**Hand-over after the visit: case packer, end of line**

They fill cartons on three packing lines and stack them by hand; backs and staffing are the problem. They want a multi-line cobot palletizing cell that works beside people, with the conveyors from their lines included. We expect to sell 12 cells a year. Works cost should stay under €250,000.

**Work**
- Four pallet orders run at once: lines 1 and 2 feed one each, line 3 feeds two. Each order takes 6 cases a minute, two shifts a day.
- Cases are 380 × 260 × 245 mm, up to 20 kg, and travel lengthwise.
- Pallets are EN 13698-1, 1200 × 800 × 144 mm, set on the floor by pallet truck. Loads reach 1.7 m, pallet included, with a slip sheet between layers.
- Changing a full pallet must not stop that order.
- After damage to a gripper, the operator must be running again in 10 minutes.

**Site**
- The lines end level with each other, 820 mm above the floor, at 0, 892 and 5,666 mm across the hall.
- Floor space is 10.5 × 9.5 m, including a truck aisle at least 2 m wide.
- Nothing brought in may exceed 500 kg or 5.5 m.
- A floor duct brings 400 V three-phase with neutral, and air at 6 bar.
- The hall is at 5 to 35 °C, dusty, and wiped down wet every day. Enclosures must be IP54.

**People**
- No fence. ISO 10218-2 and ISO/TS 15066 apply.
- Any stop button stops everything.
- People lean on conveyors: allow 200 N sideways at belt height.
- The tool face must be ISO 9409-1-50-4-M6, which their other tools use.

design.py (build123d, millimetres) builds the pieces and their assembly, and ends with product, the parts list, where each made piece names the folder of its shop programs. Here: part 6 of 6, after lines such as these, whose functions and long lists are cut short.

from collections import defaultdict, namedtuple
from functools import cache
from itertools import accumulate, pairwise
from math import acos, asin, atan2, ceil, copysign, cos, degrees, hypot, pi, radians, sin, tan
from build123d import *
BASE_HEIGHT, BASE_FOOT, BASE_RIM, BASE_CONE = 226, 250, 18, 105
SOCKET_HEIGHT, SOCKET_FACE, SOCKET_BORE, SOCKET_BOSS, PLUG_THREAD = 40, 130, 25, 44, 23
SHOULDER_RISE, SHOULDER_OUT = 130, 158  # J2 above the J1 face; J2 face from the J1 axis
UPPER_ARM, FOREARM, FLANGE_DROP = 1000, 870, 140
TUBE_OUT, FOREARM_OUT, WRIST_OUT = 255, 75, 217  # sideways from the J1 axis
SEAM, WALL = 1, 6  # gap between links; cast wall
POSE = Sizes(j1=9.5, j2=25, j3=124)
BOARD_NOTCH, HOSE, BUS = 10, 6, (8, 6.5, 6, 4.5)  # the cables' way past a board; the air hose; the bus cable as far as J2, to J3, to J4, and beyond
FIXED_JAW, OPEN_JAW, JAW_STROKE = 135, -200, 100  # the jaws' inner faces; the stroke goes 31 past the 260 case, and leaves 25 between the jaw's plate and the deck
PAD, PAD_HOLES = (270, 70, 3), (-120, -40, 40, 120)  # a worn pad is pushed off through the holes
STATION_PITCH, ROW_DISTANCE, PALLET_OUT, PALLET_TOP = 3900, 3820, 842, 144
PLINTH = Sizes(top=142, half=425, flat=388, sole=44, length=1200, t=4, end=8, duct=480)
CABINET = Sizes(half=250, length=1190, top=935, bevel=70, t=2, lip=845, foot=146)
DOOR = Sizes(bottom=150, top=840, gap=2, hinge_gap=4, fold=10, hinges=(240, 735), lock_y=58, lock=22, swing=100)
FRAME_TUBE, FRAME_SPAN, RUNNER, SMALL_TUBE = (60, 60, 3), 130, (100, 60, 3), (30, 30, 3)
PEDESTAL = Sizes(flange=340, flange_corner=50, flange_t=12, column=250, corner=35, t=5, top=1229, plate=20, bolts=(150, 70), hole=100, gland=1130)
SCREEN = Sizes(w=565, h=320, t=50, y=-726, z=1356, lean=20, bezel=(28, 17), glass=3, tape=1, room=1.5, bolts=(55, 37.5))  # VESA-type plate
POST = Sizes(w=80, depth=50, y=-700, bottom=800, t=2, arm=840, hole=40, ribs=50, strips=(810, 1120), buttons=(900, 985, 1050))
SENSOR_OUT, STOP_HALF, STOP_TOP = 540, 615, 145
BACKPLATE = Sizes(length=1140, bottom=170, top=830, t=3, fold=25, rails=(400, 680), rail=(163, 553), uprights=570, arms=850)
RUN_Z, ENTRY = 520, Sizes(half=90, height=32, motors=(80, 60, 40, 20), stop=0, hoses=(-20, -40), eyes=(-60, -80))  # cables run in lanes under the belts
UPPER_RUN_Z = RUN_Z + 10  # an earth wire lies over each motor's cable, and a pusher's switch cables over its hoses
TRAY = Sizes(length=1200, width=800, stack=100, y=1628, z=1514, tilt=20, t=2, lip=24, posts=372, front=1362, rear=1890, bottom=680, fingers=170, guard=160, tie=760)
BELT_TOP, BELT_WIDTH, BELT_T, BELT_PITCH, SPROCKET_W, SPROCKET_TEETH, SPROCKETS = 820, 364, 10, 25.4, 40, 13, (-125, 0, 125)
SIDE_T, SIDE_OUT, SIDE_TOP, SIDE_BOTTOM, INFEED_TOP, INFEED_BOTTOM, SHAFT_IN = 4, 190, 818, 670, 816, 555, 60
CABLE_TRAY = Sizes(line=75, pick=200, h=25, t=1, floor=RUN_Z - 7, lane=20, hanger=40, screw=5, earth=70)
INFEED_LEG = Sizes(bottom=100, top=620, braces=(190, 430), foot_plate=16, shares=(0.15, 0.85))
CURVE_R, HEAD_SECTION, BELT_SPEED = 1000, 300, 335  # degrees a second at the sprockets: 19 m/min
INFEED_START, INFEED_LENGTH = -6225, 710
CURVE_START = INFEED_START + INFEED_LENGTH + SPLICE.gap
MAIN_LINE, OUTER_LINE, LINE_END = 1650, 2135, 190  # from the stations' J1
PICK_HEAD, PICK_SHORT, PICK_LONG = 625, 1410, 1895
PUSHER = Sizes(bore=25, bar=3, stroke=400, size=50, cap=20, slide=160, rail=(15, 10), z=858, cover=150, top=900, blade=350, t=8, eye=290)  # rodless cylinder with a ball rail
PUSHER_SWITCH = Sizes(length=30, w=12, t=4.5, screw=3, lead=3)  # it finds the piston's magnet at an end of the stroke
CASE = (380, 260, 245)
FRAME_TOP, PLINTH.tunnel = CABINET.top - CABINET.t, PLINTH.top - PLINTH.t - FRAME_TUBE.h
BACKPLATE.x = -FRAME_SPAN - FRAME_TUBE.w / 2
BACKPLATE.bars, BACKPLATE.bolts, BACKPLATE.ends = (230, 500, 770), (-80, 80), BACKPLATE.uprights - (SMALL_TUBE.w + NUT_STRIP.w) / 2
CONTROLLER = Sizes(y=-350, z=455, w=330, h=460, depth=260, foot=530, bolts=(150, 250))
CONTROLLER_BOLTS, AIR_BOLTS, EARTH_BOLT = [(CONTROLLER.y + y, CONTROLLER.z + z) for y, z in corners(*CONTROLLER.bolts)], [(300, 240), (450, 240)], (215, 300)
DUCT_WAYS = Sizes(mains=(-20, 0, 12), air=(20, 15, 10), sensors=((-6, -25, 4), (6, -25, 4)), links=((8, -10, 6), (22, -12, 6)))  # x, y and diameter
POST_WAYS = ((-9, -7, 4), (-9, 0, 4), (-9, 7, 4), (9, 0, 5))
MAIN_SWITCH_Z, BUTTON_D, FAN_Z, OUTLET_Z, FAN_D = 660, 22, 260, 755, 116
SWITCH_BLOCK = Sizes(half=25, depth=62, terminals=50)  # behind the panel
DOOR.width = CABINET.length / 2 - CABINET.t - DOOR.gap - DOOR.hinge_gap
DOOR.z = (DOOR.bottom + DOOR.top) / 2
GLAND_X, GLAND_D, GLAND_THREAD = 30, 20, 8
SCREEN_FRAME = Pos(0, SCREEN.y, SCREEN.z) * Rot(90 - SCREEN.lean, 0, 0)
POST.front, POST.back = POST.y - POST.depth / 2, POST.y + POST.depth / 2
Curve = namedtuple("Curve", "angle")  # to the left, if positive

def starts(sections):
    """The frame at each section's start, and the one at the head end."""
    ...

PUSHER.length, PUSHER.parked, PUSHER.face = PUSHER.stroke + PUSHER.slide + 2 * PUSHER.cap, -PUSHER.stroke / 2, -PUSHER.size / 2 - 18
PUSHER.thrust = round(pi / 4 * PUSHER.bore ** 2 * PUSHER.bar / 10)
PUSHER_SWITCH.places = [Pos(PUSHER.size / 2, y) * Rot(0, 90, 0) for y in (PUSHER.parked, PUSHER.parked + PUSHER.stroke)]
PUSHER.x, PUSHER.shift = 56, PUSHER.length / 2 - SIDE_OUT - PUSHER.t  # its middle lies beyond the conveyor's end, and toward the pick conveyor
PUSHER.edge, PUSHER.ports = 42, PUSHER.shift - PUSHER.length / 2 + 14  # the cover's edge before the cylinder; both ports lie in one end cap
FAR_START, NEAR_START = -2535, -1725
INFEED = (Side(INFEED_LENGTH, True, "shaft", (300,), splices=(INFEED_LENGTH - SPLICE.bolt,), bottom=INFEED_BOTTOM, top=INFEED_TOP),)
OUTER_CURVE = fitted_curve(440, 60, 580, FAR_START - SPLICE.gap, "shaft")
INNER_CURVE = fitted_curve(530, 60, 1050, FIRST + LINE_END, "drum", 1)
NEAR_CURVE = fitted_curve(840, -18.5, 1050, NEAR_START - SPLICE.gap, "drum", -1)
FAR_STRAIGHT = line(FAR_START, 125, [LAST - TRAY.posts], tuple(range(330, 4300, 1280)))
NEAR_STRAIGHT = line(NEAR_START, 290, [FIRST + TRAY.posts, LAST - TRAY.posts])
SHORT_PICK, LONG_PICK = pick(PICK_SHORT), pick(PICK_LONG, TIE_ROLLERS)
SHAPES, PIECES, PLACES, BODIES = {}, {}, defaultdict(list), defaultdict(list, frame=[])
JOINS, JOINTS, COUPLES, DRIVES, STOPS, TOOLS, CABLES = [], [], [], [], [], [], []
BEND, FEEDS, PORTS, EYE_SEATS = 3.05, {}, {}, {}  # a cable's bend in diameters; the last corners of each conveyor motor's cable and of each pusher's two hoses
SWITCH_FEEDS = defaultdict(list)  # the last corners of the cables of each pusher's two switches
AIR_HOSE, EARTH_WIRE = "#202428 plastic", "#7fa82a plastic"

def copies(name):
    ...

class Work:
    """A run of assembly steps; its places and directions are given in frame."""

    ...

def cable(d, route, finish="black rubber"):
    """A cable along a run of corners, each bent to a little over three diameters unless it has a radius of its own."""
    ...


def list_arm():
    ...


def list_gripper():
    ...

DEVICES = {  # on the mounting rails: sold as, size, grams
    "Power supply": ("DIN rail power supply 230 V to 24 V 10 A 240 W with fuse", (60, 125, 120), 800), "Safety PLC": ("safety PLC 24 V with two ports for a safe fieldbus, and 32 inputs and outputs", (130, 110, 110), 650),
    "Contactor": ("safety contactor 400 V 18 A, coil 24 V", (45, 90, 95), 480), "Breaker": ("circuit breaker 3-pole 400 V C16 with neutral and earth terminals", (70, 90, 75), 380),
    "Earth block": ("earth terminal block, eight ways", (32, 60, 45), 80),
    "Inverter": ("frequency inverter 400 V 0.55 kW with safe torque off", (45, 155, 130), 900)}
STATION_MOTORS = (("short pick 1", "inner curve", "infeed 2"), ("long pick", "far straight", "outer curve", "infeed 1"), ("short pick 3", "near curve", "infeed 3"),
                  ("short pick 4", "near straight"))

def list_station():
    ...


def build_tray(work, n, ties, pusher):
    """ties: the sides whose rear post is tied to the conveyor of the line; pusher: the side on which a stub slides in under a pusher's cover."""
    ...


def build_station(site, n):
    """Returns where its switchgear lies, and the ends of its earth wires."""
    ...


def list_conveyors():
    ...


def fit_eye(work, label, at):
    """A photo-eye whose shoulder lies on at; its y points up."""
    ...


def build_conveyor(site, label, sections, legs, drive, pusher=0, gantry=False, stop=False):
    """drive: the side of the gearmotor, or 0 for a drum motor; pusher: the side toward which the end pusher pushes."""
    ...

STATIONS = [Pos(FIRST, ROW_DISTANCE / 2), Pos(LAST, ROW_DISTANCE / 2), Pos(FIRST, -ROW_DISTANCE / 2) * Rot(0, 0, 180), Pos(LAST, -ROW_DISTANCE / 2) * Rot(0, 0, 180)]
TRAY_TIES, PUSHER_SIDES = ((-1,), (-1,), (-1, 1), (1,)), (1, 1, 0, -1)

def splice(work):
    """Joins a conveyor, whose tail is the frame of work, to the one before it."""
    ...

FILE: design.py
def build_lines(cell):
    main, outer = ROW_DISTANCE / 2 + MAIN_LINE, ROW_DISTANCE / 2 + OUTER_LINE
    for k, (label, sections, y, legs, drive, pusher) in enumerate((
            ("outer curve", OUTER_CURVE, outer, [(1, 50 / 60), (4, 0.5)], 1, 0),
            ("inner curve", INNER_CURVE, main, [(0, 0.46), (2, 0.75), (5, 0.3)], 0, -1),
            ("near curve", NEAR_CURVE, -main, [(1, 0.5), (5, 85 / HEAD_SECTION)], 0, 0)), 1):
        start = y - starts(sections)[-1].position.Y
        build_conveyor(cell.within(Pos(INFEED_START, start)), f"infeed {k}", INFEED, [(0, share) for share in INFEED_LEG.shares], -1)
        build_conveyor(cell.within(Pos(CURVE_START, start)), label, sections, legs, drive, pusher, gantry=sections is NEAR_CURVE)
        splice(cell.within(Pos(CURVE_START, start)))
        for section, frame in zip(sections, starts(sections)):
            if isinstance(section, Curve):
                for feed, lane_y, z in ((f"infeed {k}", -CABLE_TRAY.lane, RUN_Z), (f"infeed {k} earth", -CABLE_TRAY.lane, UPPER_RUN_Z), (f"infeed {k} stop", 0, RUN_Z)):
                    radius = CURVE_R - lane_y * copysign(1, section.angle)
                    FEEDS[feed][:0] = cell.within(Pos(CURVE_START, start) * frame).path((radius * tan(radians(abs(section.angle)) / 2), lane_y, z), radius=radius)
    for label, sections, x, y, side in (("far straight", FAR_STRAIGHT, FAR_START, outer, 1), ("near straight", NEAR_STRAIGHT, NEAR_START, -main, -1)):
        length = sections[0].length
        build_conveyor(cell.within(Pos(x, y)), label, sections, [(0, 232 / length), (0, 1 - LINE_END / length)], side, -side)
        splice(cell.within(Pos(x, y)))


def build_pick(site, n):
    sections, tail, label = (LONG_PICK, PICK_LONG, "long pick") if n == 2 else (SHORT_PICK, PICK_SHORT, f"short pick {n}")
    length = sections[0].length
    build_conveyor(site.within(Pos(0, tail) * Rot(0, 0, -90)), label, sections, [(0, 175 / length), (0, 1 - 290 / length)], 1, stop=True)


def wire_station(site, n, spots, earths):
    """The cabinet's wiring, and the cables and hoses that leave it."""
    wall, side, high, front = CABINET.length / 2, FRAME_SPAN + 50, DOOR.top - 70, 30
    box_y, box_z = CONTROLLER.y + CONTROLLER.w / 2, 600

    def lead(name, k, upper, along, x=front):
        """From a terminal on a rail device out to x."""
        (y, z), (_, height, depth) = spots[name][k], DEVICES[name][1]
        z += upper * (height / 2 - 9)
        return site.path((BACKPLATE.x + depth - 20, y + along, z), (x, y + along, z))

    def outward(lane, tail):
        """From the cable entry along under the pick conveyor, and past the legs of the line that the tail lies under."""
        x, y, z = site.local(tail[0])
        clear, past = PICK_LONG if n == 2 else PICK_SHORT, x if abs(x) < 300 else lane + copysign(160, x)
        if y < clear:
            return site.path((lane, y, z)) + tail[abs(x) < SIDE_OUT:]
        return site.path((lane, clear - 140, z), (past, clear - 40, z), *[(past, y, z)] * (past != x)) + tail

    def rise(x, y, z):
        """From the floor's duct up through the grommet."""
        return site.path((x, duct + y, 30), (x, duct + y, z))

    duct, switch, low = PLINTH.duct, SWITCH_BLOCK.terminals - wall, PLINTH.top + 48
    x, y, d = DUCT_WAYS.mains
    cable(d, site.path((x, duct + y, 0)) + rise(x, y, low)
          + site.path((side, duct - 90, low), (side, switch, low), (side, switch, MAIN_SWITCH_Z), (SWITCH_BLOCK.half, switch, MAIN_SWITCH_Z)))
    cable(10, site.path((0, switch, MAIN_SWITCH_Z + SWITCH_BLOCK.half), (0, switch, high), (70, spots["Breaker"][0][0], high)) + lead("Breaker", 0, 1, 0, 70)[::-1])
    cable(3, lead("Breaker", 0, -1, -28) + lead("Earth block", 0, -1, -12)[::-1], EARTH_WIRE)
    cable(3, lead("Earth block", 0, 1, -12) + site.path(*((x, EARTH_BOLT[0], EARTH_BOLT[1] + up) for x, up in ((front, 40), (BACKPLATE.x + 2.5, 40), (BACKPLATE.x + 2.5, 17)))), EARTH_WIRE)
    for k, end in enumerate(earths):
        x, y, z = site.local(end[0])
        if k < 2:  # frame and hood
            route = lead("Earth block", 0, -1, 8 * k + 4) + site.path((x, y, spots["Earth block"][0][1] - 60))
        else:  # a door's wire hangs in a loop
            route = lead("Earth block", 0, 1, 8 * k - 12, side + 10) + site.path((side + 10, 0.7 * y, z + 60), (side + 10, y, z + 60), (side + 10, y, z - 130), (x, y, z - 130))
        cable(3, route + end, EARTH_WIRE)
    motors = STATION_MOTORS[n - 1]
    for a, b in ((("Earth block", 0, 1, -4), ("Earth block", 2, -1, -4)), (("Earth block", 2, -1, 4), ("Earth block", 1, -1, 4)), (("Earth block", 0, -1, -4), ("Power supply", 0, -1, -20)),
                 *((("Earth block", 2, 1, 8 * k - 12), ("Inverter", k, 1, 1)) for k in range(len(motors)))):
        cable(3, lead(*a, 50) + lead(*b, 50)[::-1], EARTH_WIRE)
    cable(3, lead("Earth block", 2, -1, -12, -10) + site.path((-10, 150, box_z + 20), (-10, box_y, box_z + 20)), EARTH_WIRE)
    links = [(6, ("Breaker", 0, -1, 20), ("Power supply", 0, -1, 0)), (8, ("Breaker", 0, -1, -10), ("Contactor", 0, -1, -10)), (8, ("Contactor", 0, 1, -10), ("Contactor", 1, 1, -10)),
             (4, ("Power supply", 0, 1, 0), ("Safety PLC", 0, 1, -55)), *((3, ("Safety PLC", 0, 1, 8 * k - 45), ("Contactor", k, -1, 14)) for k in range(2)),
             *((6, ("Contactor", 1, 1, 12), ("Inverter", k, 1, -10)) for k in range(len(motors))), *((3, ("Safety PLC", 0, 1, 8 * k - 25), ("Inverter", k, 1, 12)) for k in range(len(motors)))]
    for d, a, b in links:
        cable(d, lead(*a) + lead(*b)[::-1])
    for d, start, z in ((8, lead("Breaker", 0, -1, 5, -10), spots["Breaker"][0][1] - 60), (5, lead("Safety PLC", 0, 1, 10, -10), box_z - 60)):
        cable(d, start + site.path((-10, 150, z), (-10, box_y, z)))
    plug = -SOCKET_FACE - 48
    cable(10.5, site.path((GLAND_X, box_y, box_z), (GLAND_X, -20, box_z), (GLAND_X, -20, PEDESTAL.gland), (GLAND_X, plug - 10, PEDESTAL.gland), (0, plug, PEDESTAL.top - 20),
                          (0, plug, PEDESTAL.top + SOCKET_HEIGHT - 45)))
    for k, (z, (x, up, d)) in enumerate(zip((*POST.buttons, None), POST_WAYS)):
        level, aside = POST.arm + up, copysign(28, x)
        if z:
            end = site.path((aside, POST.y, z), (-BUTTON_D / 2, POST.y, z))
        else:
            end = site.path((aside, POST.y, POST.strips[1])) + site.within(SCREEN_FRAME).path((10, 0, -SCREEN.t / 2 - 20), (10, 0, -SCREEN.t / 2))
        cable(d, lead("Safety PLC", 0, 1, 20 + 8 * k, -15 + 8 * k)
              + site.path((x, 200, high + 6 * k), (x, -250, high + 6 * k), (x, 45 - wall, level), (x, POST.back - 22, level), (aside, POST.y, level + 36)) + end)
    cable(3, lead("Power supply", 0, -1, 20) + site.path((front, wall - 85, FAN_Z + 30), (front, wall - 55, FAN_Z + 30)))
    (air, z), face = AIR_BOLTS[1], BACKPLATE.x + 60
    cable(3, lead("Safety PLC", 0, -1, -50) + site.path((front, air - 85, z), (face, air - 85, z)))
    x, y, d = DUCT_WAYS.air
    cable(d, site.path((x, duct + y, 0)) + rise(x, y, z) + site.path((face - 30, duct + y, z), (face - 30, air - 15, z)), AIR_HOSE)
    for k, (x, (lane, y, d)) in enumerate(zip((-SENSOR_OUT, SENSOR_OUT), DUCT_WAYS.sensors)):
        back = PLINTH.length / 2 + PLINTH.end + 97
        cable(d, lead("Safety PLC", 0, -1, 30 + 8 * k, lane) + rise(lane, y, low)[::-1] + site.path((0.6 * x, back - 90, 30), (0.6 * x, back + 20, 30), (x, back + 20, 30), (x, back + 20, 115), (x, back, 115)))
    for k, (x, y, d) in enumerate(DUCT_WAYS.links):  # they go on through the floor's duct to the two neighbouring cabinets
        cable(d, lead("Safety PLC", 0, -1, 10 * k - 30, x) + rise(x, y, low)[::-1] + site.path((x, duct + y, 0)))
    if f"{motors[-1]} stop" in FEEDS:
        cable(5, lead("Safety PLC", 0, -1, 0, ENTRY.stop) + site.path((ENTRY.stop, wall - 60, RUN_Z)) + outward(ENTRY.stop, FEEDS[f"{motors[-1]} stop"]))
    for k, (label, lane) in enumerate(zip(motors, ENTRY.motors)):
        cable(8, lead("Inverter", k, -1, 0, lane) + site.path((lane, spots["Inverter"][k][0], RUN_Z)) + outward(lane, FEEDS[label]))
        cable(4, lead("Earth block", 1, 1, 8 * k - 12, lane) + site.path((lane, spots["Earth block"][1][0], UPPER_RUN_Z)) + outward(lane, FEEDS[f"{label} earth"]), EARTH_WIRE)
    for k, (lane, tail) in enumerate(zip(ENTRY.hoses, PORTS[motors[1]])):
        cable(HOSE, site.path((face, air - 50 + 20 * k, z), (lane, air - 50 + 20 * k, z), (lane, air - 50 + 20 * k, RUN_Z)) + outward(lane, tail), AIR_HOSE)
    for k, (lane, tail) in enumerate(zip(ENTRY.hoses, SWITCH_FEEDS[motors[1]])):
        cable(PUSHER_SWITCH.lead, lead("Safety PLC", 0, -1, 50 + 8 * k, lane + 10) + site.path((lane, wall - 60, UPPER_RUN_Z)) + outward(lane, tail))
    for k, (label, lane) in enumerate(zip(motors, ENTRY.eyes)):
        cable(4, lead("Safety PLC", 0, 1, 52 + 8 * k, -25) + site.path((lane, wall - 60, RUN_Z)) + outward(lane, FEEDS[f"{label} eye"]))


def build_cell():
    for listing in (list_arm, list_gripper, list_station, list_conveyors):
        listing()
    cell = Work()
    build_lines(cell)
    for n, place in enumerate(STATIONS, 1):
        site, feeder = cell.within(place), STATION_MOTORS[n - 1][1]
        build_tray(site, n, TRAY_TIES[n - 1], PUSHER_SIDES[n - 1])
        fit_eye(cell, feeder, EYE_SEATS[feeder])
        site.lead_in((0, TRAY.y - TRAY.width / 2 - 80 - (place.inverse() * EYE_SEATS[feeder]).position.Y, 0), (0, 0, TRAY.z))  # it comes down in front of the tray
        wire_station(site, n, *build_station(site, n))
    return cell.steps


# ---------------------------------------------------------------- one palletizing cycle
def aim(x, y, height, spin=90, roll=0):
    """The six joints' moves that put the tool flange plumb over x and y of its station, at a height above the floor, with the gripper spun about its axis."""
    out, rise = (x * x + y * y - WRIST_OUT ** 2) ** 0.5, height + FLANGE_DROP - PEDESTAL.top - BASE_HEIGHT - SEAM - SHOULDER_RISE
    span, j1 = hypot(out, rise), degrees(atan2(y, x) - atan2(out, WRIST_OUT)) - POSE.j1
    j2 = degrees(atan2(out, rise) - acos((UPPER_ARM ** 2 + span ** 2 - FOREARM ** 2) / (2 * UPPER_ARM * span))) - POSE.j2
    j3 = 180 - degrees(acos((UPPER_ARM ** 2 + FOREARM ** 2 - span ** 2) / (2 * UPPER_ARM * FOREARM))) - POSE.j3
    return j1, j2, j3, roll, j2 + j3, j1 + spin


def cycle():
    """Each arm goes down over the case at the stop, grips, lifts, swings to a pallet, sets down, and rolls its wrist clear; the belts and pushers bring the next cases."""
    above = CASE[2] + 215  # from a case's underside to the tool flange
    pick, place, clear = (0, PICK_HEAD + FIXED_JAW - PAD[2]), (PALLET_OUT, 250), 1500
    stages = (((*pick, clear), 0, 1, 1), ((*pick, BELT_TOP + above), 0, 1, 0.6), ((*pick, BELT_TOP + above), 1, 0, 1), ((*pick, clear), 1, 0, 0.6), ((*place, clear), 1, 0, 1.2),
              ((*place, PALLET_TOP + above), 1, 0, 1.3), ((*place, PALLET_TOP + above), 0, 0, 0.4), ((*place, clear, 90, 20), 0, 0, 1.3))
    steps, clock = [], 0
    for target, grip, push, seconds in stages:
        clock += seconds
        move = {f"J{k} of arm {n}": round(angle, 1) for n in range(1, len(STATIONS) + 1) for k, angle in enumerate(aim(*target), 1)}
        move |= {f"jaw {n}": grip * (FIXED_JAW - OPEN_JAW - 2 * PAD[2] - CASE[1]) for n in range(1, len(STATIONS) + 1)} | {f"{label} pusher": push * PUSHER.stroke for label in PORTS}
        steps.append({"move": move | {label: round(BELT_SPEED * clock) for motors in STATION_MOTORS for label in motors}, "seconds": seconds})
    return steps


if __name__ == "__main__":
    order = build_cell()
    assembly = Compound(children=[
        *copies("Infeed side"),  # Infeed side
        *copies("Cross member"),  # Cross member
        *copies("Infeed bed"),  # Infeed bed
        *copies("Nut plate"),  # Nut plate
        *copies("Infeed flange"),  # Infeed flange
        *copies("Infeed leg"),  # Infeed leg
        *copies("Foot plate"),  # Foot plate
        *copies("Leg brace"),  # Leg brace
        *copies("Foot nut"),  # Foot nut
        *copies("Anchor foot"),  # Anchor foot
        *copies("Foot"),  # Foot
        *copies("Infeed strip"),  # Infeed strip
        *copies("Shoulder screw"),  # Shoulder screw
        *copies("Return roller"),  # Return roller
        *copies("Roller boss"),  # Roller boss
        *copies("Cap screw M6x20"),  # Cap screw M6x20
        *copies("Tail shaft"),  # Tail shaft
        *copies("Sprocket"),  # Sprocket
        *copies("Set screw M6x16"),  # Set screw M6x16
        *copies("Bearing housing"),  # Bearing housing
        *copies("Bearing insert"),  # Bearing insert
        *copies("Button screw M10x25"),  # Button screw M10x25
        *copies("Drive shaft"),  # Drive shaft
        *copies("Shaft key"),  # Shaft key
        *copies("Gearmotor right"),  # Gearmotor right
        *copies("Gearmotor output"),  # Gearmotor output
        *copies("Cap screw M8x70"),  # Cap screw M8x70
        *copies("Locking nut"),  # Locking nut
        *copies("Earth stud"),  # Earth stud
        *copies("Earth lug"),  # Earth lug
        *copies("Earth nut"),  # Earth nut
        *copies("Infeed belt"),  # Infeed belt
        *copies("Stop box"),  # Stop box
        *copies("Button screw M8x12"),  # Button screw M8x12
        *copies("Case"),  # Case
        *copies("Outer tail side"),  # Outer tail side
        *copies("Wide inner side"),  # Wide inner side
        *copies("Short middle side"),  # Short middle side
        *copies("Wide outer side"),  # Wide outer side
        *copies("Outer run side"),  # Outer run side
        *copies("Head side"),  # Head side
        *copies("Outer tail bed"),  # Outer tail bed
        *copies("Wide bed"),  # Wide bed
        *copies("Short middle bed"),  # Short middle bed
        *copies("Outer run bed"),  # Outer run bed
        *copies("Head bed"),  # Head bed
        *copies("Cable hanger"),  # Cable hanger
        *copies("Wide inner ledge"),  # Wide inner ledge
        *copies("Wide outer ledge"),  # Wide outer ledge
        *copies("Outer curve cable tray"),  # Outer curve cable tray
        *copies("Button screw M5x6"),  # Button screw M5x6
        *copies("Button screw M5x8"),  # Button screw M5x8
        *copies("Curve leg"),  # Curve leg
        *copies("Leg"),  # Leg
        *copies("Leg glide"),  # Leg glide
        *copies("Wide inner return guide"),  # Wide inner return guide
        *copies("Wide outer return guide"),  # Wide outer return guide
        *copies("Outer curve strip left"),  # Outer curve strip left
        *copies("Outer curve strip right"),  # Outer curve strip right
        *copies("Button screw M6x12"),  # Button screw M6x12
        *copies("Gearmotor left"),  # Gearmotor left
        *copies("Outer curve belt"),  # Outer curve belt
        *copies("Nut strip"),  # Nut strip
        *copies("Inner tail side"),  # Inner tail side
        *copies("Long middle side"),  # Long middle side
        *copies("Inner run side"),  # Inner run side
        *copies("Drum side"),  # Drum side
        *copies("Inner tail bed"),  # Inner tail bed
        *copies("Long middle bed"),  # Long middle bed
        *copies("Inner run bed"),  # Inner run bed
        *copies("Inner curve cable tray"),  # Inner curve cable tray
        *copies("Pusher arm"),  # Pusher arm
        *copies("Cover tie"),  # Cover tie
        *copies("Pusher cover"),  # Pusher cover
        *copies("Stop rod"),  # Stop rod
        *copies("Eye bracket"),  # Eye bracket
        *copies("Inner curve strip left"),  # Inner curve strip left
        *copies("Inner curve strip right"),  # Inner curve strip right
        *copies("Drum axle"),  # Drum axle
        *copies("Drum shell"),  # Drum shell
        *copies("Button screw M8x20"),  # Button screw M8x20
        *copies("Inner curve belt"),  # Inner curve belt
        *copies("Pusher barrel"),  # Pusher barrel
        *copies("Pusher slide"),  # Pusher slide
        *copies("Pusher switch"),  # Pusher switch
        *copies("Cap screw M3x10"),  # Cap screw M3x10
        *copies("Paddle"),  # Paddle
        *copies("Button screw M6x16"),  # Button screw M6x16
        *copies("Near tail side"),  # Near tail side
        *copies("Shallow outer side"),  # Shallow outer side
        *copies("Shallow inner side"),  # Shallow inner side
        *copies("Near run side"),  # Near run side
        *copies("Near tail bed"),  # Near tail bed
        *copies("Shallow bed"),  # Shallow bed
        *copies("Near run bed"),  # Near run bed
        *copies("Shallow outer ledge"),  # Shallow outer ledge
        *copies("Shallow inner ledge"),  # Shallow inner ledge
        *copies("Near curve cable tray"),  # Near curve cable tray
        *copies("Gantry foot"),  # Gantry foot
        *copies("Gantry post"),  # Gantry post
        *copies("Gantry beam"),  # Gantry beam
        *copies("Gantry lug"),  # Gantry lug
        *copies("Shallow inner return guide"),  # Shallow inner return guide
        *copies("Shallow outer return guide"),  # Shallow outer return guide
        *copies("Near curve strip left"),  # Near curve strip left
        *copies("Near curve strip right"),  # Near curve strip right
        *copies("Near curve belt"),  # Near curve belt
        *copies("Gantry hanger"),  # Gantry hanger
        *copies("Gantry paddle"),  # Gantry paddle
        *copies("Sunk screw M6x16"),  # Sunk screw M6x16
        *copies("Far side"),  # Far side
        *copies("Far bed"),  # Far bed
        *copies("Far straight cable tray"),  # Far straight cable tray
        *copies("Rail holder"),  # Rail holder
        *copies("Far rail"),  # Far rail
        *copies("Far straight strip"),  # Far straight strip
        *copies("Far straight belt"),  # Far straight belt
        *copies("Near side"),  # Near side
        *copies("Near bed"),  # Near bed
        *copies("Near rail"),  # Near rail
        *copies("Near straight strip"),  # Near straight strip
        *copies("Near straight belt"),  # Near straight belt
        *copies("Tray"),  # Tray
        *copies("Tray rail"),  # Tray rail
        *copies("Tray finger"),  # Tray finger
        *copies("Tray stop"),  # Tray stop
        *copies("Front tray post"),  # Front tray post
        *copies("Tray beam"),  # Tray beam
        *copies("Gusset"),  # Gusset
        *copies("Tray stub"),  # Tray stub
        *copies("Tie plate"),  # Tie plate
        *copies("Rear tray post"),  # Rear tray post
        *copies("Tray tie"),  # Tray tie
        *copies("Tool rest"),  # Tool rest
        *copies("Rest lip"),  # Rest lip
        *copies("Short pick side"),  # Short pick side
        *copies("Short pick bed"),  # Short pick bed
        *copies("Short pick cable tray"),  # Short pick cable tray
        *copies("Nip plate"),  # Nip plate
        *copies("Case stop"),  # Case stop
        *copies("Short rail holder"),  # Short rail holder
        *copies("Short pick rail"),  # Short pick rail
        *copies("Short pick strip"),  # Short pick strip
        *copies("Short pick belt"),  # Short pick belt
        *copies("Photo-eye"),  # Photo-eye
        *copies("Sheet stack"),  # Sheet stack
        *copies("Stem"),  # Stem
        *copies("Tool dowel"),  # Tool dowel
        *copies("Changer plate"),  # Changer plate
        *copies("Hose bush"),  # Hose bush
        *copies("Deck"),  # Deck
        *copies("Jaw rib"),  # Jaw rib
        *copies("Button screw M5x16"),  # Button screw M5x16
        *copies("Clamp body"),  # Clamp body
        *copies("Clamp yoke"),  # Clamp yoke
        *copies("Valve block"),  # Valve block
        *copies("Jaw"),  # Jaw
        *copies("Jaw cheek"),  # Jaw cheek
        *copies("Suction cup"),  # Suction cup
        *copies("Cup tee"),  # Cup tee
        *copies("Cup elbow"),  # Cup elbow
        *copies("Jaw pad"),  # Jaw pad
        *copies("Changer screw"),  # Changer screw
        *copies("Plinth"),  # Plinth
        *copies("Plinth cross member"),  # Plinth cross member
        *copies("Middle runner"),  # Middle runner
        *copies("Runner"),  # Runner
        *copies("Plinth rib"),  # Plinth rib
        *copies("Plinth front"),  # Plinth front
        *copies("Floor lug"),  # Floor lug
        *copies("Pallet stop"),  # Pallet stop
        *copies("Frame post"),  # Frame post
        *copies("Frame plate"),  # Frame plate
        *copies("Backplate bar"),  # Backplate bar
        *copies("Panel rib"),  # Panel rib
        *copies("Backplate arm"),  # Backplate arm
        *copies("Levelling nut"),  # Levelling nut
        *copies("Cap screw M12x35"),  # Cap screw M12x35
        *copies("Hood seal"),  # Hood seal
        *copies("Floor grommet"),  # Floor grommet
        *copies("Pallet sensor"),  # Pallet sensor
        *copies("Backplate"),  # Backplate
        *copies("Clinch nut"),  # Clinch nut
        *copies("Mounting rail"),  # Mounting rail
        *copies("Breaker"),  # Breaker
        *copies("Power supply"),  # Power supply
        *copies("Safety PLC"),  # Safety PLC
        *copies("Earth block"),  # Earth block
        *copies("Contactor"),  # Contactor
        *copies("Inverter"),  # Inverter
        *copies("Controller"),  # Controller
        *copies("Air unit"),  # Air unit
        *copies("Button screw M6x10"),  # Button screw M6x10
        *copies("Hood"),  # Hood
        *copies("Front panel"),  # Front panel
        *copies("Rear panel"),  # Rear panel
        *copies("Door frame"),  # Door frame
        *copies("Mullion"),  # Mullion
        *copies("Post flange"),  # Post flange
        *copies("Post arm"),  # Post arm
        *copies("Screen post"),  # Screen post
        *copies("Screen plate"),  # Screen plate
        *copies("Door"),  # Door
        *copies("Hinge on frame"),  # Hinge on frame
        *copies("Hinge on door"),  # Hinge on door
        *copies("Lock case"),  # Lock case
        *copies("Lock handle"),  # Lock handle
        *copies("Lock nut"),  # Lock nut
        *copies("Lock tongue"),  # Lock tongue
        *copies("Door seal"),  # Door seal
        *copies("Post nut"),  # Post nut
        *copies("Post grommet"),  # Post grommet
        *copies("Button panel"),  # Button panel
        *copies("Stop button"),  # Stop button
        *copies("Push button"),  # Push button
        *copies("Screen case"),  # Screen case
        *copies("Screen tape"),  # Screen tape
        *copies("Screen glass"),  # Screen glass
        *copies("Main switch"),  # Main switch
        *copies("Switch block"),  # Switch block
        *copies("Fan"),  # Fan
        *copies("Outlet filter"),  # Outlet filter
        *copies("Cable entry"),  # Cable entry
        *copies("Name plate"),  # Name plate
        *copies("Pedestal flange"),  # Pedestal flange
        *copies("Column half with hole"),  # Column half with hole
        *copies("Column half"),  # Column half
        *copies("Pedestal plate"),  # Pedestal plate
        *copies("Base dowel"),  # Base dowel
        *copies("Cable gland"),  # Cable gland
        *copies("Cap screw M10x30"),  # Cap screw M10x30
        *copies("Base"),  # Base
        *copies("Motor carrier L"),  # Motor carrier L
        *copies("Gear dowel L"),  # Gear dowel L
        *copies("Flexspline L"),  # Flexspline L
        *copies("Torque sensor L"),  # Torque sensor L
        *copies("Rotor bearing outer L"),  # Rotor bearing outer L
        *copies("Rotor bearing inner L"),  # Rotor bearing inner L
        *copies("Stator L"),  # Stator L
        *copies("Rotor shaft L"),  # Rotor shaft L
        *copies("Rotor L"),  # Rotor L
        *copies("Wave spring L"),  # Wave spring L
        *copies("End shield L"),  # End shield L
        *copies("Brake body L"),  # Brake body L
        *copies("Brake disc L"),  # Brake disc L
        *copies("Bearing sleeve L"),  # Bearing sleeve L
        *copies("Motor encoder ring L"),  # Motor encoder ring L
        *copies("Board post L"),  # Board post L
        *copies("Wave generator L"),  # Wave generator L
        *copies("Output bearing outer L"),  # Output bearing outer L
        *copies("Output bearing inner L"),  # Output bearing inner L
        *copies("Circular spline L"),  # Circular spline L
        *copies("Output flange L"),  # Output flange L
        *copies("Inner seal L"),  # Inner seal L
        *copies("Cable tube L"),  # Cable tube L
        *copies("Cap screw M8x45"),  # Cap screw M8x45
        *copies("Tube bearing outer L"),  # Tube bearing outer L
        *copies("Tube bearing inner L"),  # Tube bearing inner L
        *copies("Output encoder ring L"),  # Output encoder ring L
        *copies("Drive board L"),  # Drive board L
        *copies("Cap screw M4x8"),  # Cap screw M4x8
        *copies("Cap screw M6x60"),  # Cap screw M6x60
        *copies("Heat spreader"),  # Heat spreader
        *copies("Thermal pad"),  # Thermal pad
        *copies("Cap screw M4x16"),  # Cap screw M4x16
        *copies("Lip seal L"),  # Lip seal L
        *copies("Base socket"),  # Base socket
        *copies("Shoulder"),  # Shoulder
        *copies("Link dowel 10x30"),  # Link dowel 10x30
        *copies("Cone screw M12x25"),  # Cone screw M12x25
        *copies("Lower barrel"),  # Lower barrel
        *copies("Arm tube"),  # Arm tube
        *copies("Upper barrel"),  # Upper barrel
        *copies("Motor carrier M"),  # Motor carrier M
        *copies("Gear dowel M"),  # Gear dowel M
        *copies("Flexspline M"),  # Flexspline M
        *copies("Torque sensor M"),  # Torque sensor M
        *copies("Rotor bearing outer M"),  # Rotor bearing outer M
        *copies("Rotor bearing inner M"),  # Rotor bearing inner M
        *copies("Stator M"),  # Stator M
        *copies("Rotor shaft M"),  # Rotor shaft M
        *copies("Rotor M"),  # Rotor M
        *copies("Wave spring M"),  # Wave spring M
        *copies("End shield M"),  # End shield M
        *copies("Brake body M"),  # Brake body M
        *copies("Brake disc M"),  # Brake disc M
        *copies("Bearing sleeve M"),  # Bearing sleeve M
        *copies("Motor encoder ring M"),  # Motor encoder ring M
        *copies("Board post M"),  # Board post M
        *copies("Wave generator M"),  # Wave generator M
        *copies("Output bearing outer M"),  # Output bearing outer M
        *copies("Output bearing inner M"),  # Output bearing inner M
        *copies("Circular spline M"),  # Circular spline M
        *copies("Output flange M"),  # Output flange M
        *copies("Inner seal M"),  # Inner seal M
        *copies("Cable tube M"),  # Cable tube M
        *copies("Cap screw M6x35"),  # Cap screw M6x35
        *copies("Tube bearing outer M"),  # Tube bearing outer M
        *copies("Tube bearing inner M"),  # Tube bearing inner M
        *copies("Output encoder ring M"),  # Output encoder ring M
        *copies("Drive board M"),  # Drive board M
        *copies("Cap screw M5x50"),  # Cap screw M5x50
        *copies("Lip seal M"),  # Lip seal M
        *copies("Sunk screw M6x14"),  # Sunk screw M6x14
        *copies("Elbow"),  # Elbow
        *copies("Motor carrier R"),  # Motor carrier R
        *copies("Gear dowel R"),  # Gear dowel R
        *copies("Flexspline R"),  # Flexspline R
        *copies("Torque sensor R"),  # Torque sensor R
        *copies("Rotor bearing outer R"),  # Rotor bearing outer R
        *copies("Rotor bearing inner R"),  # Rotor bearing inner R
        *copies("Stator R"),  # Stator R
        *copies("Rotor shaft R"),  # Rotor shaft R
        *copies("Rotor R"),  # Rotor R
        *copies("Wave spring R"),  # Wave spring R
        *copies("End shield R"),  # End shield R
        *copies("Brake body R"),  # Brake body R
        *copies("Brake disc R"),  # Brake disc R
        *copies("Bearing sleeve R"),  # Bearing sleeve R
        *copies("Motor encoder ring R"),  # Motor encoder ring R
        *copies("Board post R"),  # Board post R
        *copies("Wave generator R"),  # Wave generator R
        *copies("Output bearing outer R"),  # Output bearing outer R
        *copies("Output bearing inner R"),  # Output bearing inner R
        *copies("Circular spline R"),  # Circular spline R
        *copies("Output flange R"),  # Output flange R
        *copies("Inner seal R"),  # Inner seal R
        *copies("Cable tube R"),  # Cable tube R
        *copies("Cap screw M5x30"),  # Cap screw M5x30
        *copies("Tube bearing outer R"),  # Tube bearing outer R
        *copies("Tube bearing inner R"),  # Tube bearing inner R
        *copies("Output encoder ring R"),  # Output encoder ring R
        *copies("Drive board R"),  # Drive board R
        *copies("Cap screw M3x8"),  # Cap screw M3x8
        *copies("Cap screw M4x40"),  # Cap screw M4x40
        *copies("Lip seal R"),  # Lip seal R
        *copies("Link dowel 8x26"),  # Link dowel 8x26
        *copies("Cone screw M10x20"),  # Cone screw M10x20
        *copies("Forearm"),  # Forearm
        *copies("Link dowel 6x22"),  # Link dowel 6x22
        *copies("Cone screw M8x20"),  # Cone screw M8x20
        *copies("Pitch barrel"),  # Pitch barrel
        *copies("Motor carrier S"),  # Motor carrier S
        *copies("Gear dowel S"),  # Gear dowel S
        *copies("Flexspline S"),  # Flexspline S
        *copies("Torque sensor S"),  # Torque sensor S
        *copies("Rotor bearing outer S"),  # Rotor bearing outer S
        *copies("Rotor bearing inner S"),  # Rotor bearing inner S
        *copies("Stator S"),  # Stator S
        *copies("Rotor shaft S"),  # Rotor shaft S
        *copies("Rotor S"),  # Rotor S
        *copies("Wave spring S"),  # Wave spring S
        *copies("End shield S"),  # End shield S
        *copies("Brake body S"),  # Brake body S
        *copies("Brake disc S"),  # Brake disc S
        *copies("Bearing sleeve S"),  # Bearing sleeve S
        *copies("Motor encoder ring S"),  # Motor encoder ring S
        *copies("Board post S"),  # Board post S
        *copies("Wave generator S"),  # Wave generator S
        *copies("Output bearing outer S"),  # Output bearing outer S
        *copies("Output bearing inner S"),  # Output bearing inner S
        *copies("Circular spline S"),  # Circular spline S
        *copies("Output flange S"),  # Output flange S
        *copies("Inner seal S"),  # Inner seal S
        *copies("Cable tube S"),  # Cable tube S
        *copies("Cap screw M4x25"),  # Cap screw M4x25
        *copies("Tube bearing outer S"),  # Tube bearing outer S
        *copies("Tube bearing inner S"),  # Tube bearing inner S
        *copies("Output encoder ring S"),  # Output encoder ring S
        *copies("Drive board S"),  # Drive board S
        *copies("Cap screw M3x35"),  # Cap screw M3x35
        *copies("Lip seal S"),  # Lip seal S
        *copies("Sunk screw M5x14"),  # Sunk screw M5x14
        *copies("Wrist barrel"),  # Wrist barrel
        *copies("Link dowel 5x14"),  # Link dowel 5x14
        *copies("Cone screw M6x16"),  # Cone screw M6x16
        *copies("Tool flange"),  # Tool flange
        *copies("Cone screw M6x12"),  # Cone screw M6x12
        *copies("Tool socket"),  # Tool socket
        *copies("Hose swivel"),  # Hose swivel
        *copies("Cockpit cap"),  # Cockpit cap
        *copies("Cockpit seal"),  # Cockpit seal
        *copies("Teach button"),  # Teach button
        *copies("Joint cap L"),  # Joint cap L
        *copies("Cap seal L"),  # Cap seal L
        *copies("Joint cap M"),  # Joint cap M
        *copies("Cap seal M"),  # Cap seal M
        *copies("Joint cap S"),  # Joint cap S
        *copies("Cap seal S"),  # Cap seal S
        *copies("Changer head"),  # Changer head
        *copies("Cap screw M6x16"),  # Cap screw M6x16
        *copies("Arm plug"),  # Arm plug
        *copies("Pallet"),  # Pallet
        *copies("Short tray tie"),  # Short tray tie
        *copies("Long pick side"),  # Long pick side
        *copies("Long pick bed"),  # Long pick bed
        *copies("Long pick cable tray"),  # Long pick cable tray
        *copies("Long pick rail"),  # Long pick rail
        *copies("Long pick strip"),  # Long pick strip
        *copies("Long pick belt"),  # Long pick belt
    ])
    product = {
        "name": "Multi-line cobot palletizing cell", "yearly": 12, "pieces": PIECES, "bodies": BODIES, "joins": JOINS, "joints": JOINTS, "couples": COUPLES, "stops": STOPS,
        "drives": DRIVES, "tools": TOOLS, "order": order, "show": cycle(), "beside": [f"Pallet-{k + 1}" for k in range(len(PLACES["Pallet"]))],
        # Rails of each station:
        #   400 V three-phase 16 A with neutral and earth from the floor duct, through the main switch and the breaker.
        #   Earth: backplate, frame, hood, each door, power supply, controller and each inverter have a wire of their own to two earth blocks,
        #   and each conveyor's frame has a stud with a wire to a third; a jumper bonds each cable tray to its frame.
        #   230 V from one phase and the neutral at the breaker, not switched by the stop: the power supply and the robot controller.
        #   24 V 10 A from the power supply: safety PLC, screen, buttons, sensors, fan and air valves.
        #   400 V after the two contactors in series: the inverters.
        #   48 V 40 A and 24 V 3 A from the robot controller: arm cable, base socket, then the bus cable (48 V, 0 V, 24 V, CAN) from drive board to drive board;
        #   the controller keeps the bus under 40 A to J2, 25 A to J3, 17 A to J4 and 12 A beyond, and trips on more. The CAN line ends in 120 ohms in the controller and on the J6 board.
        #   5.5 bar air from the floor duct through the air unit: a hose through the arm to the gripper's valve block, and, at 3 bar, two hoses to the line's pusher.
        # Arm: each joint's motor is on the bridge of its own drive board by its motor lead. Its peak current has a crest of 60, 27, 20 or 13 A, which is 42, 19, 14 or 9 A rms
        #   on two contacts of 23 A (J1 to J3) or 8.5 A. Its brake is on that board's brake switch by the red lead, its torque gauges on that board's converter by their flat tail;
        #   the board's two optical chips read the motor's and the output's code disc, and the board stores the count of whole turns.
        #   A thermistor at each bridge cuts the current back when it is hot; the bridges of J1 and J2 give their heat to the castings through a spreader.
        #   The teach buttons are on the J1 board; the tool sockets take 24 V and CAN from the J6 board, and the valve block with its vacuum switch and the clamp's sensor is on one of them.
        # Conveyors: each gearmotor or drum motor (1.2 A) is on an inverter of its own, by a cable in the trays under the belts, whose earth core earths the motor; see STATION_MOTORS.
        #   A line runs only while its pusher's home switch is made. The out switch turns the stroke back, and a stroke that takes over 3 s stops the line.
        # Safety PLC, the pusher's home and out switch, two pallet sensors, two push buttons, the stop button and its line's stop box (two channels each),
        #   screen, air unit, controller and inverters, each by its own cable. Two fieldbus cables through the floor duct join the four PLCs in a ring, which also interlocks the belts.
        # Any of the seven stop buttons stops the whole cell. In every cabinet both contactors drop and the air is dumped; the controller brakes the arm to rest, lets the spring brakes close
        #   and cuts the 48 V on two channels; the gripper's check valves keep the case. The arm's 24 V stays on and feeds each board's logic and brake:
        #   two teach buttons held down let the arm be pushed away by hand, and a brake closes again above a creeping speed. The fan is on the power supply.
        "cables": CABLES,
        "spec": {"grams": 2700000, "volts": 400, "ip": 54}}
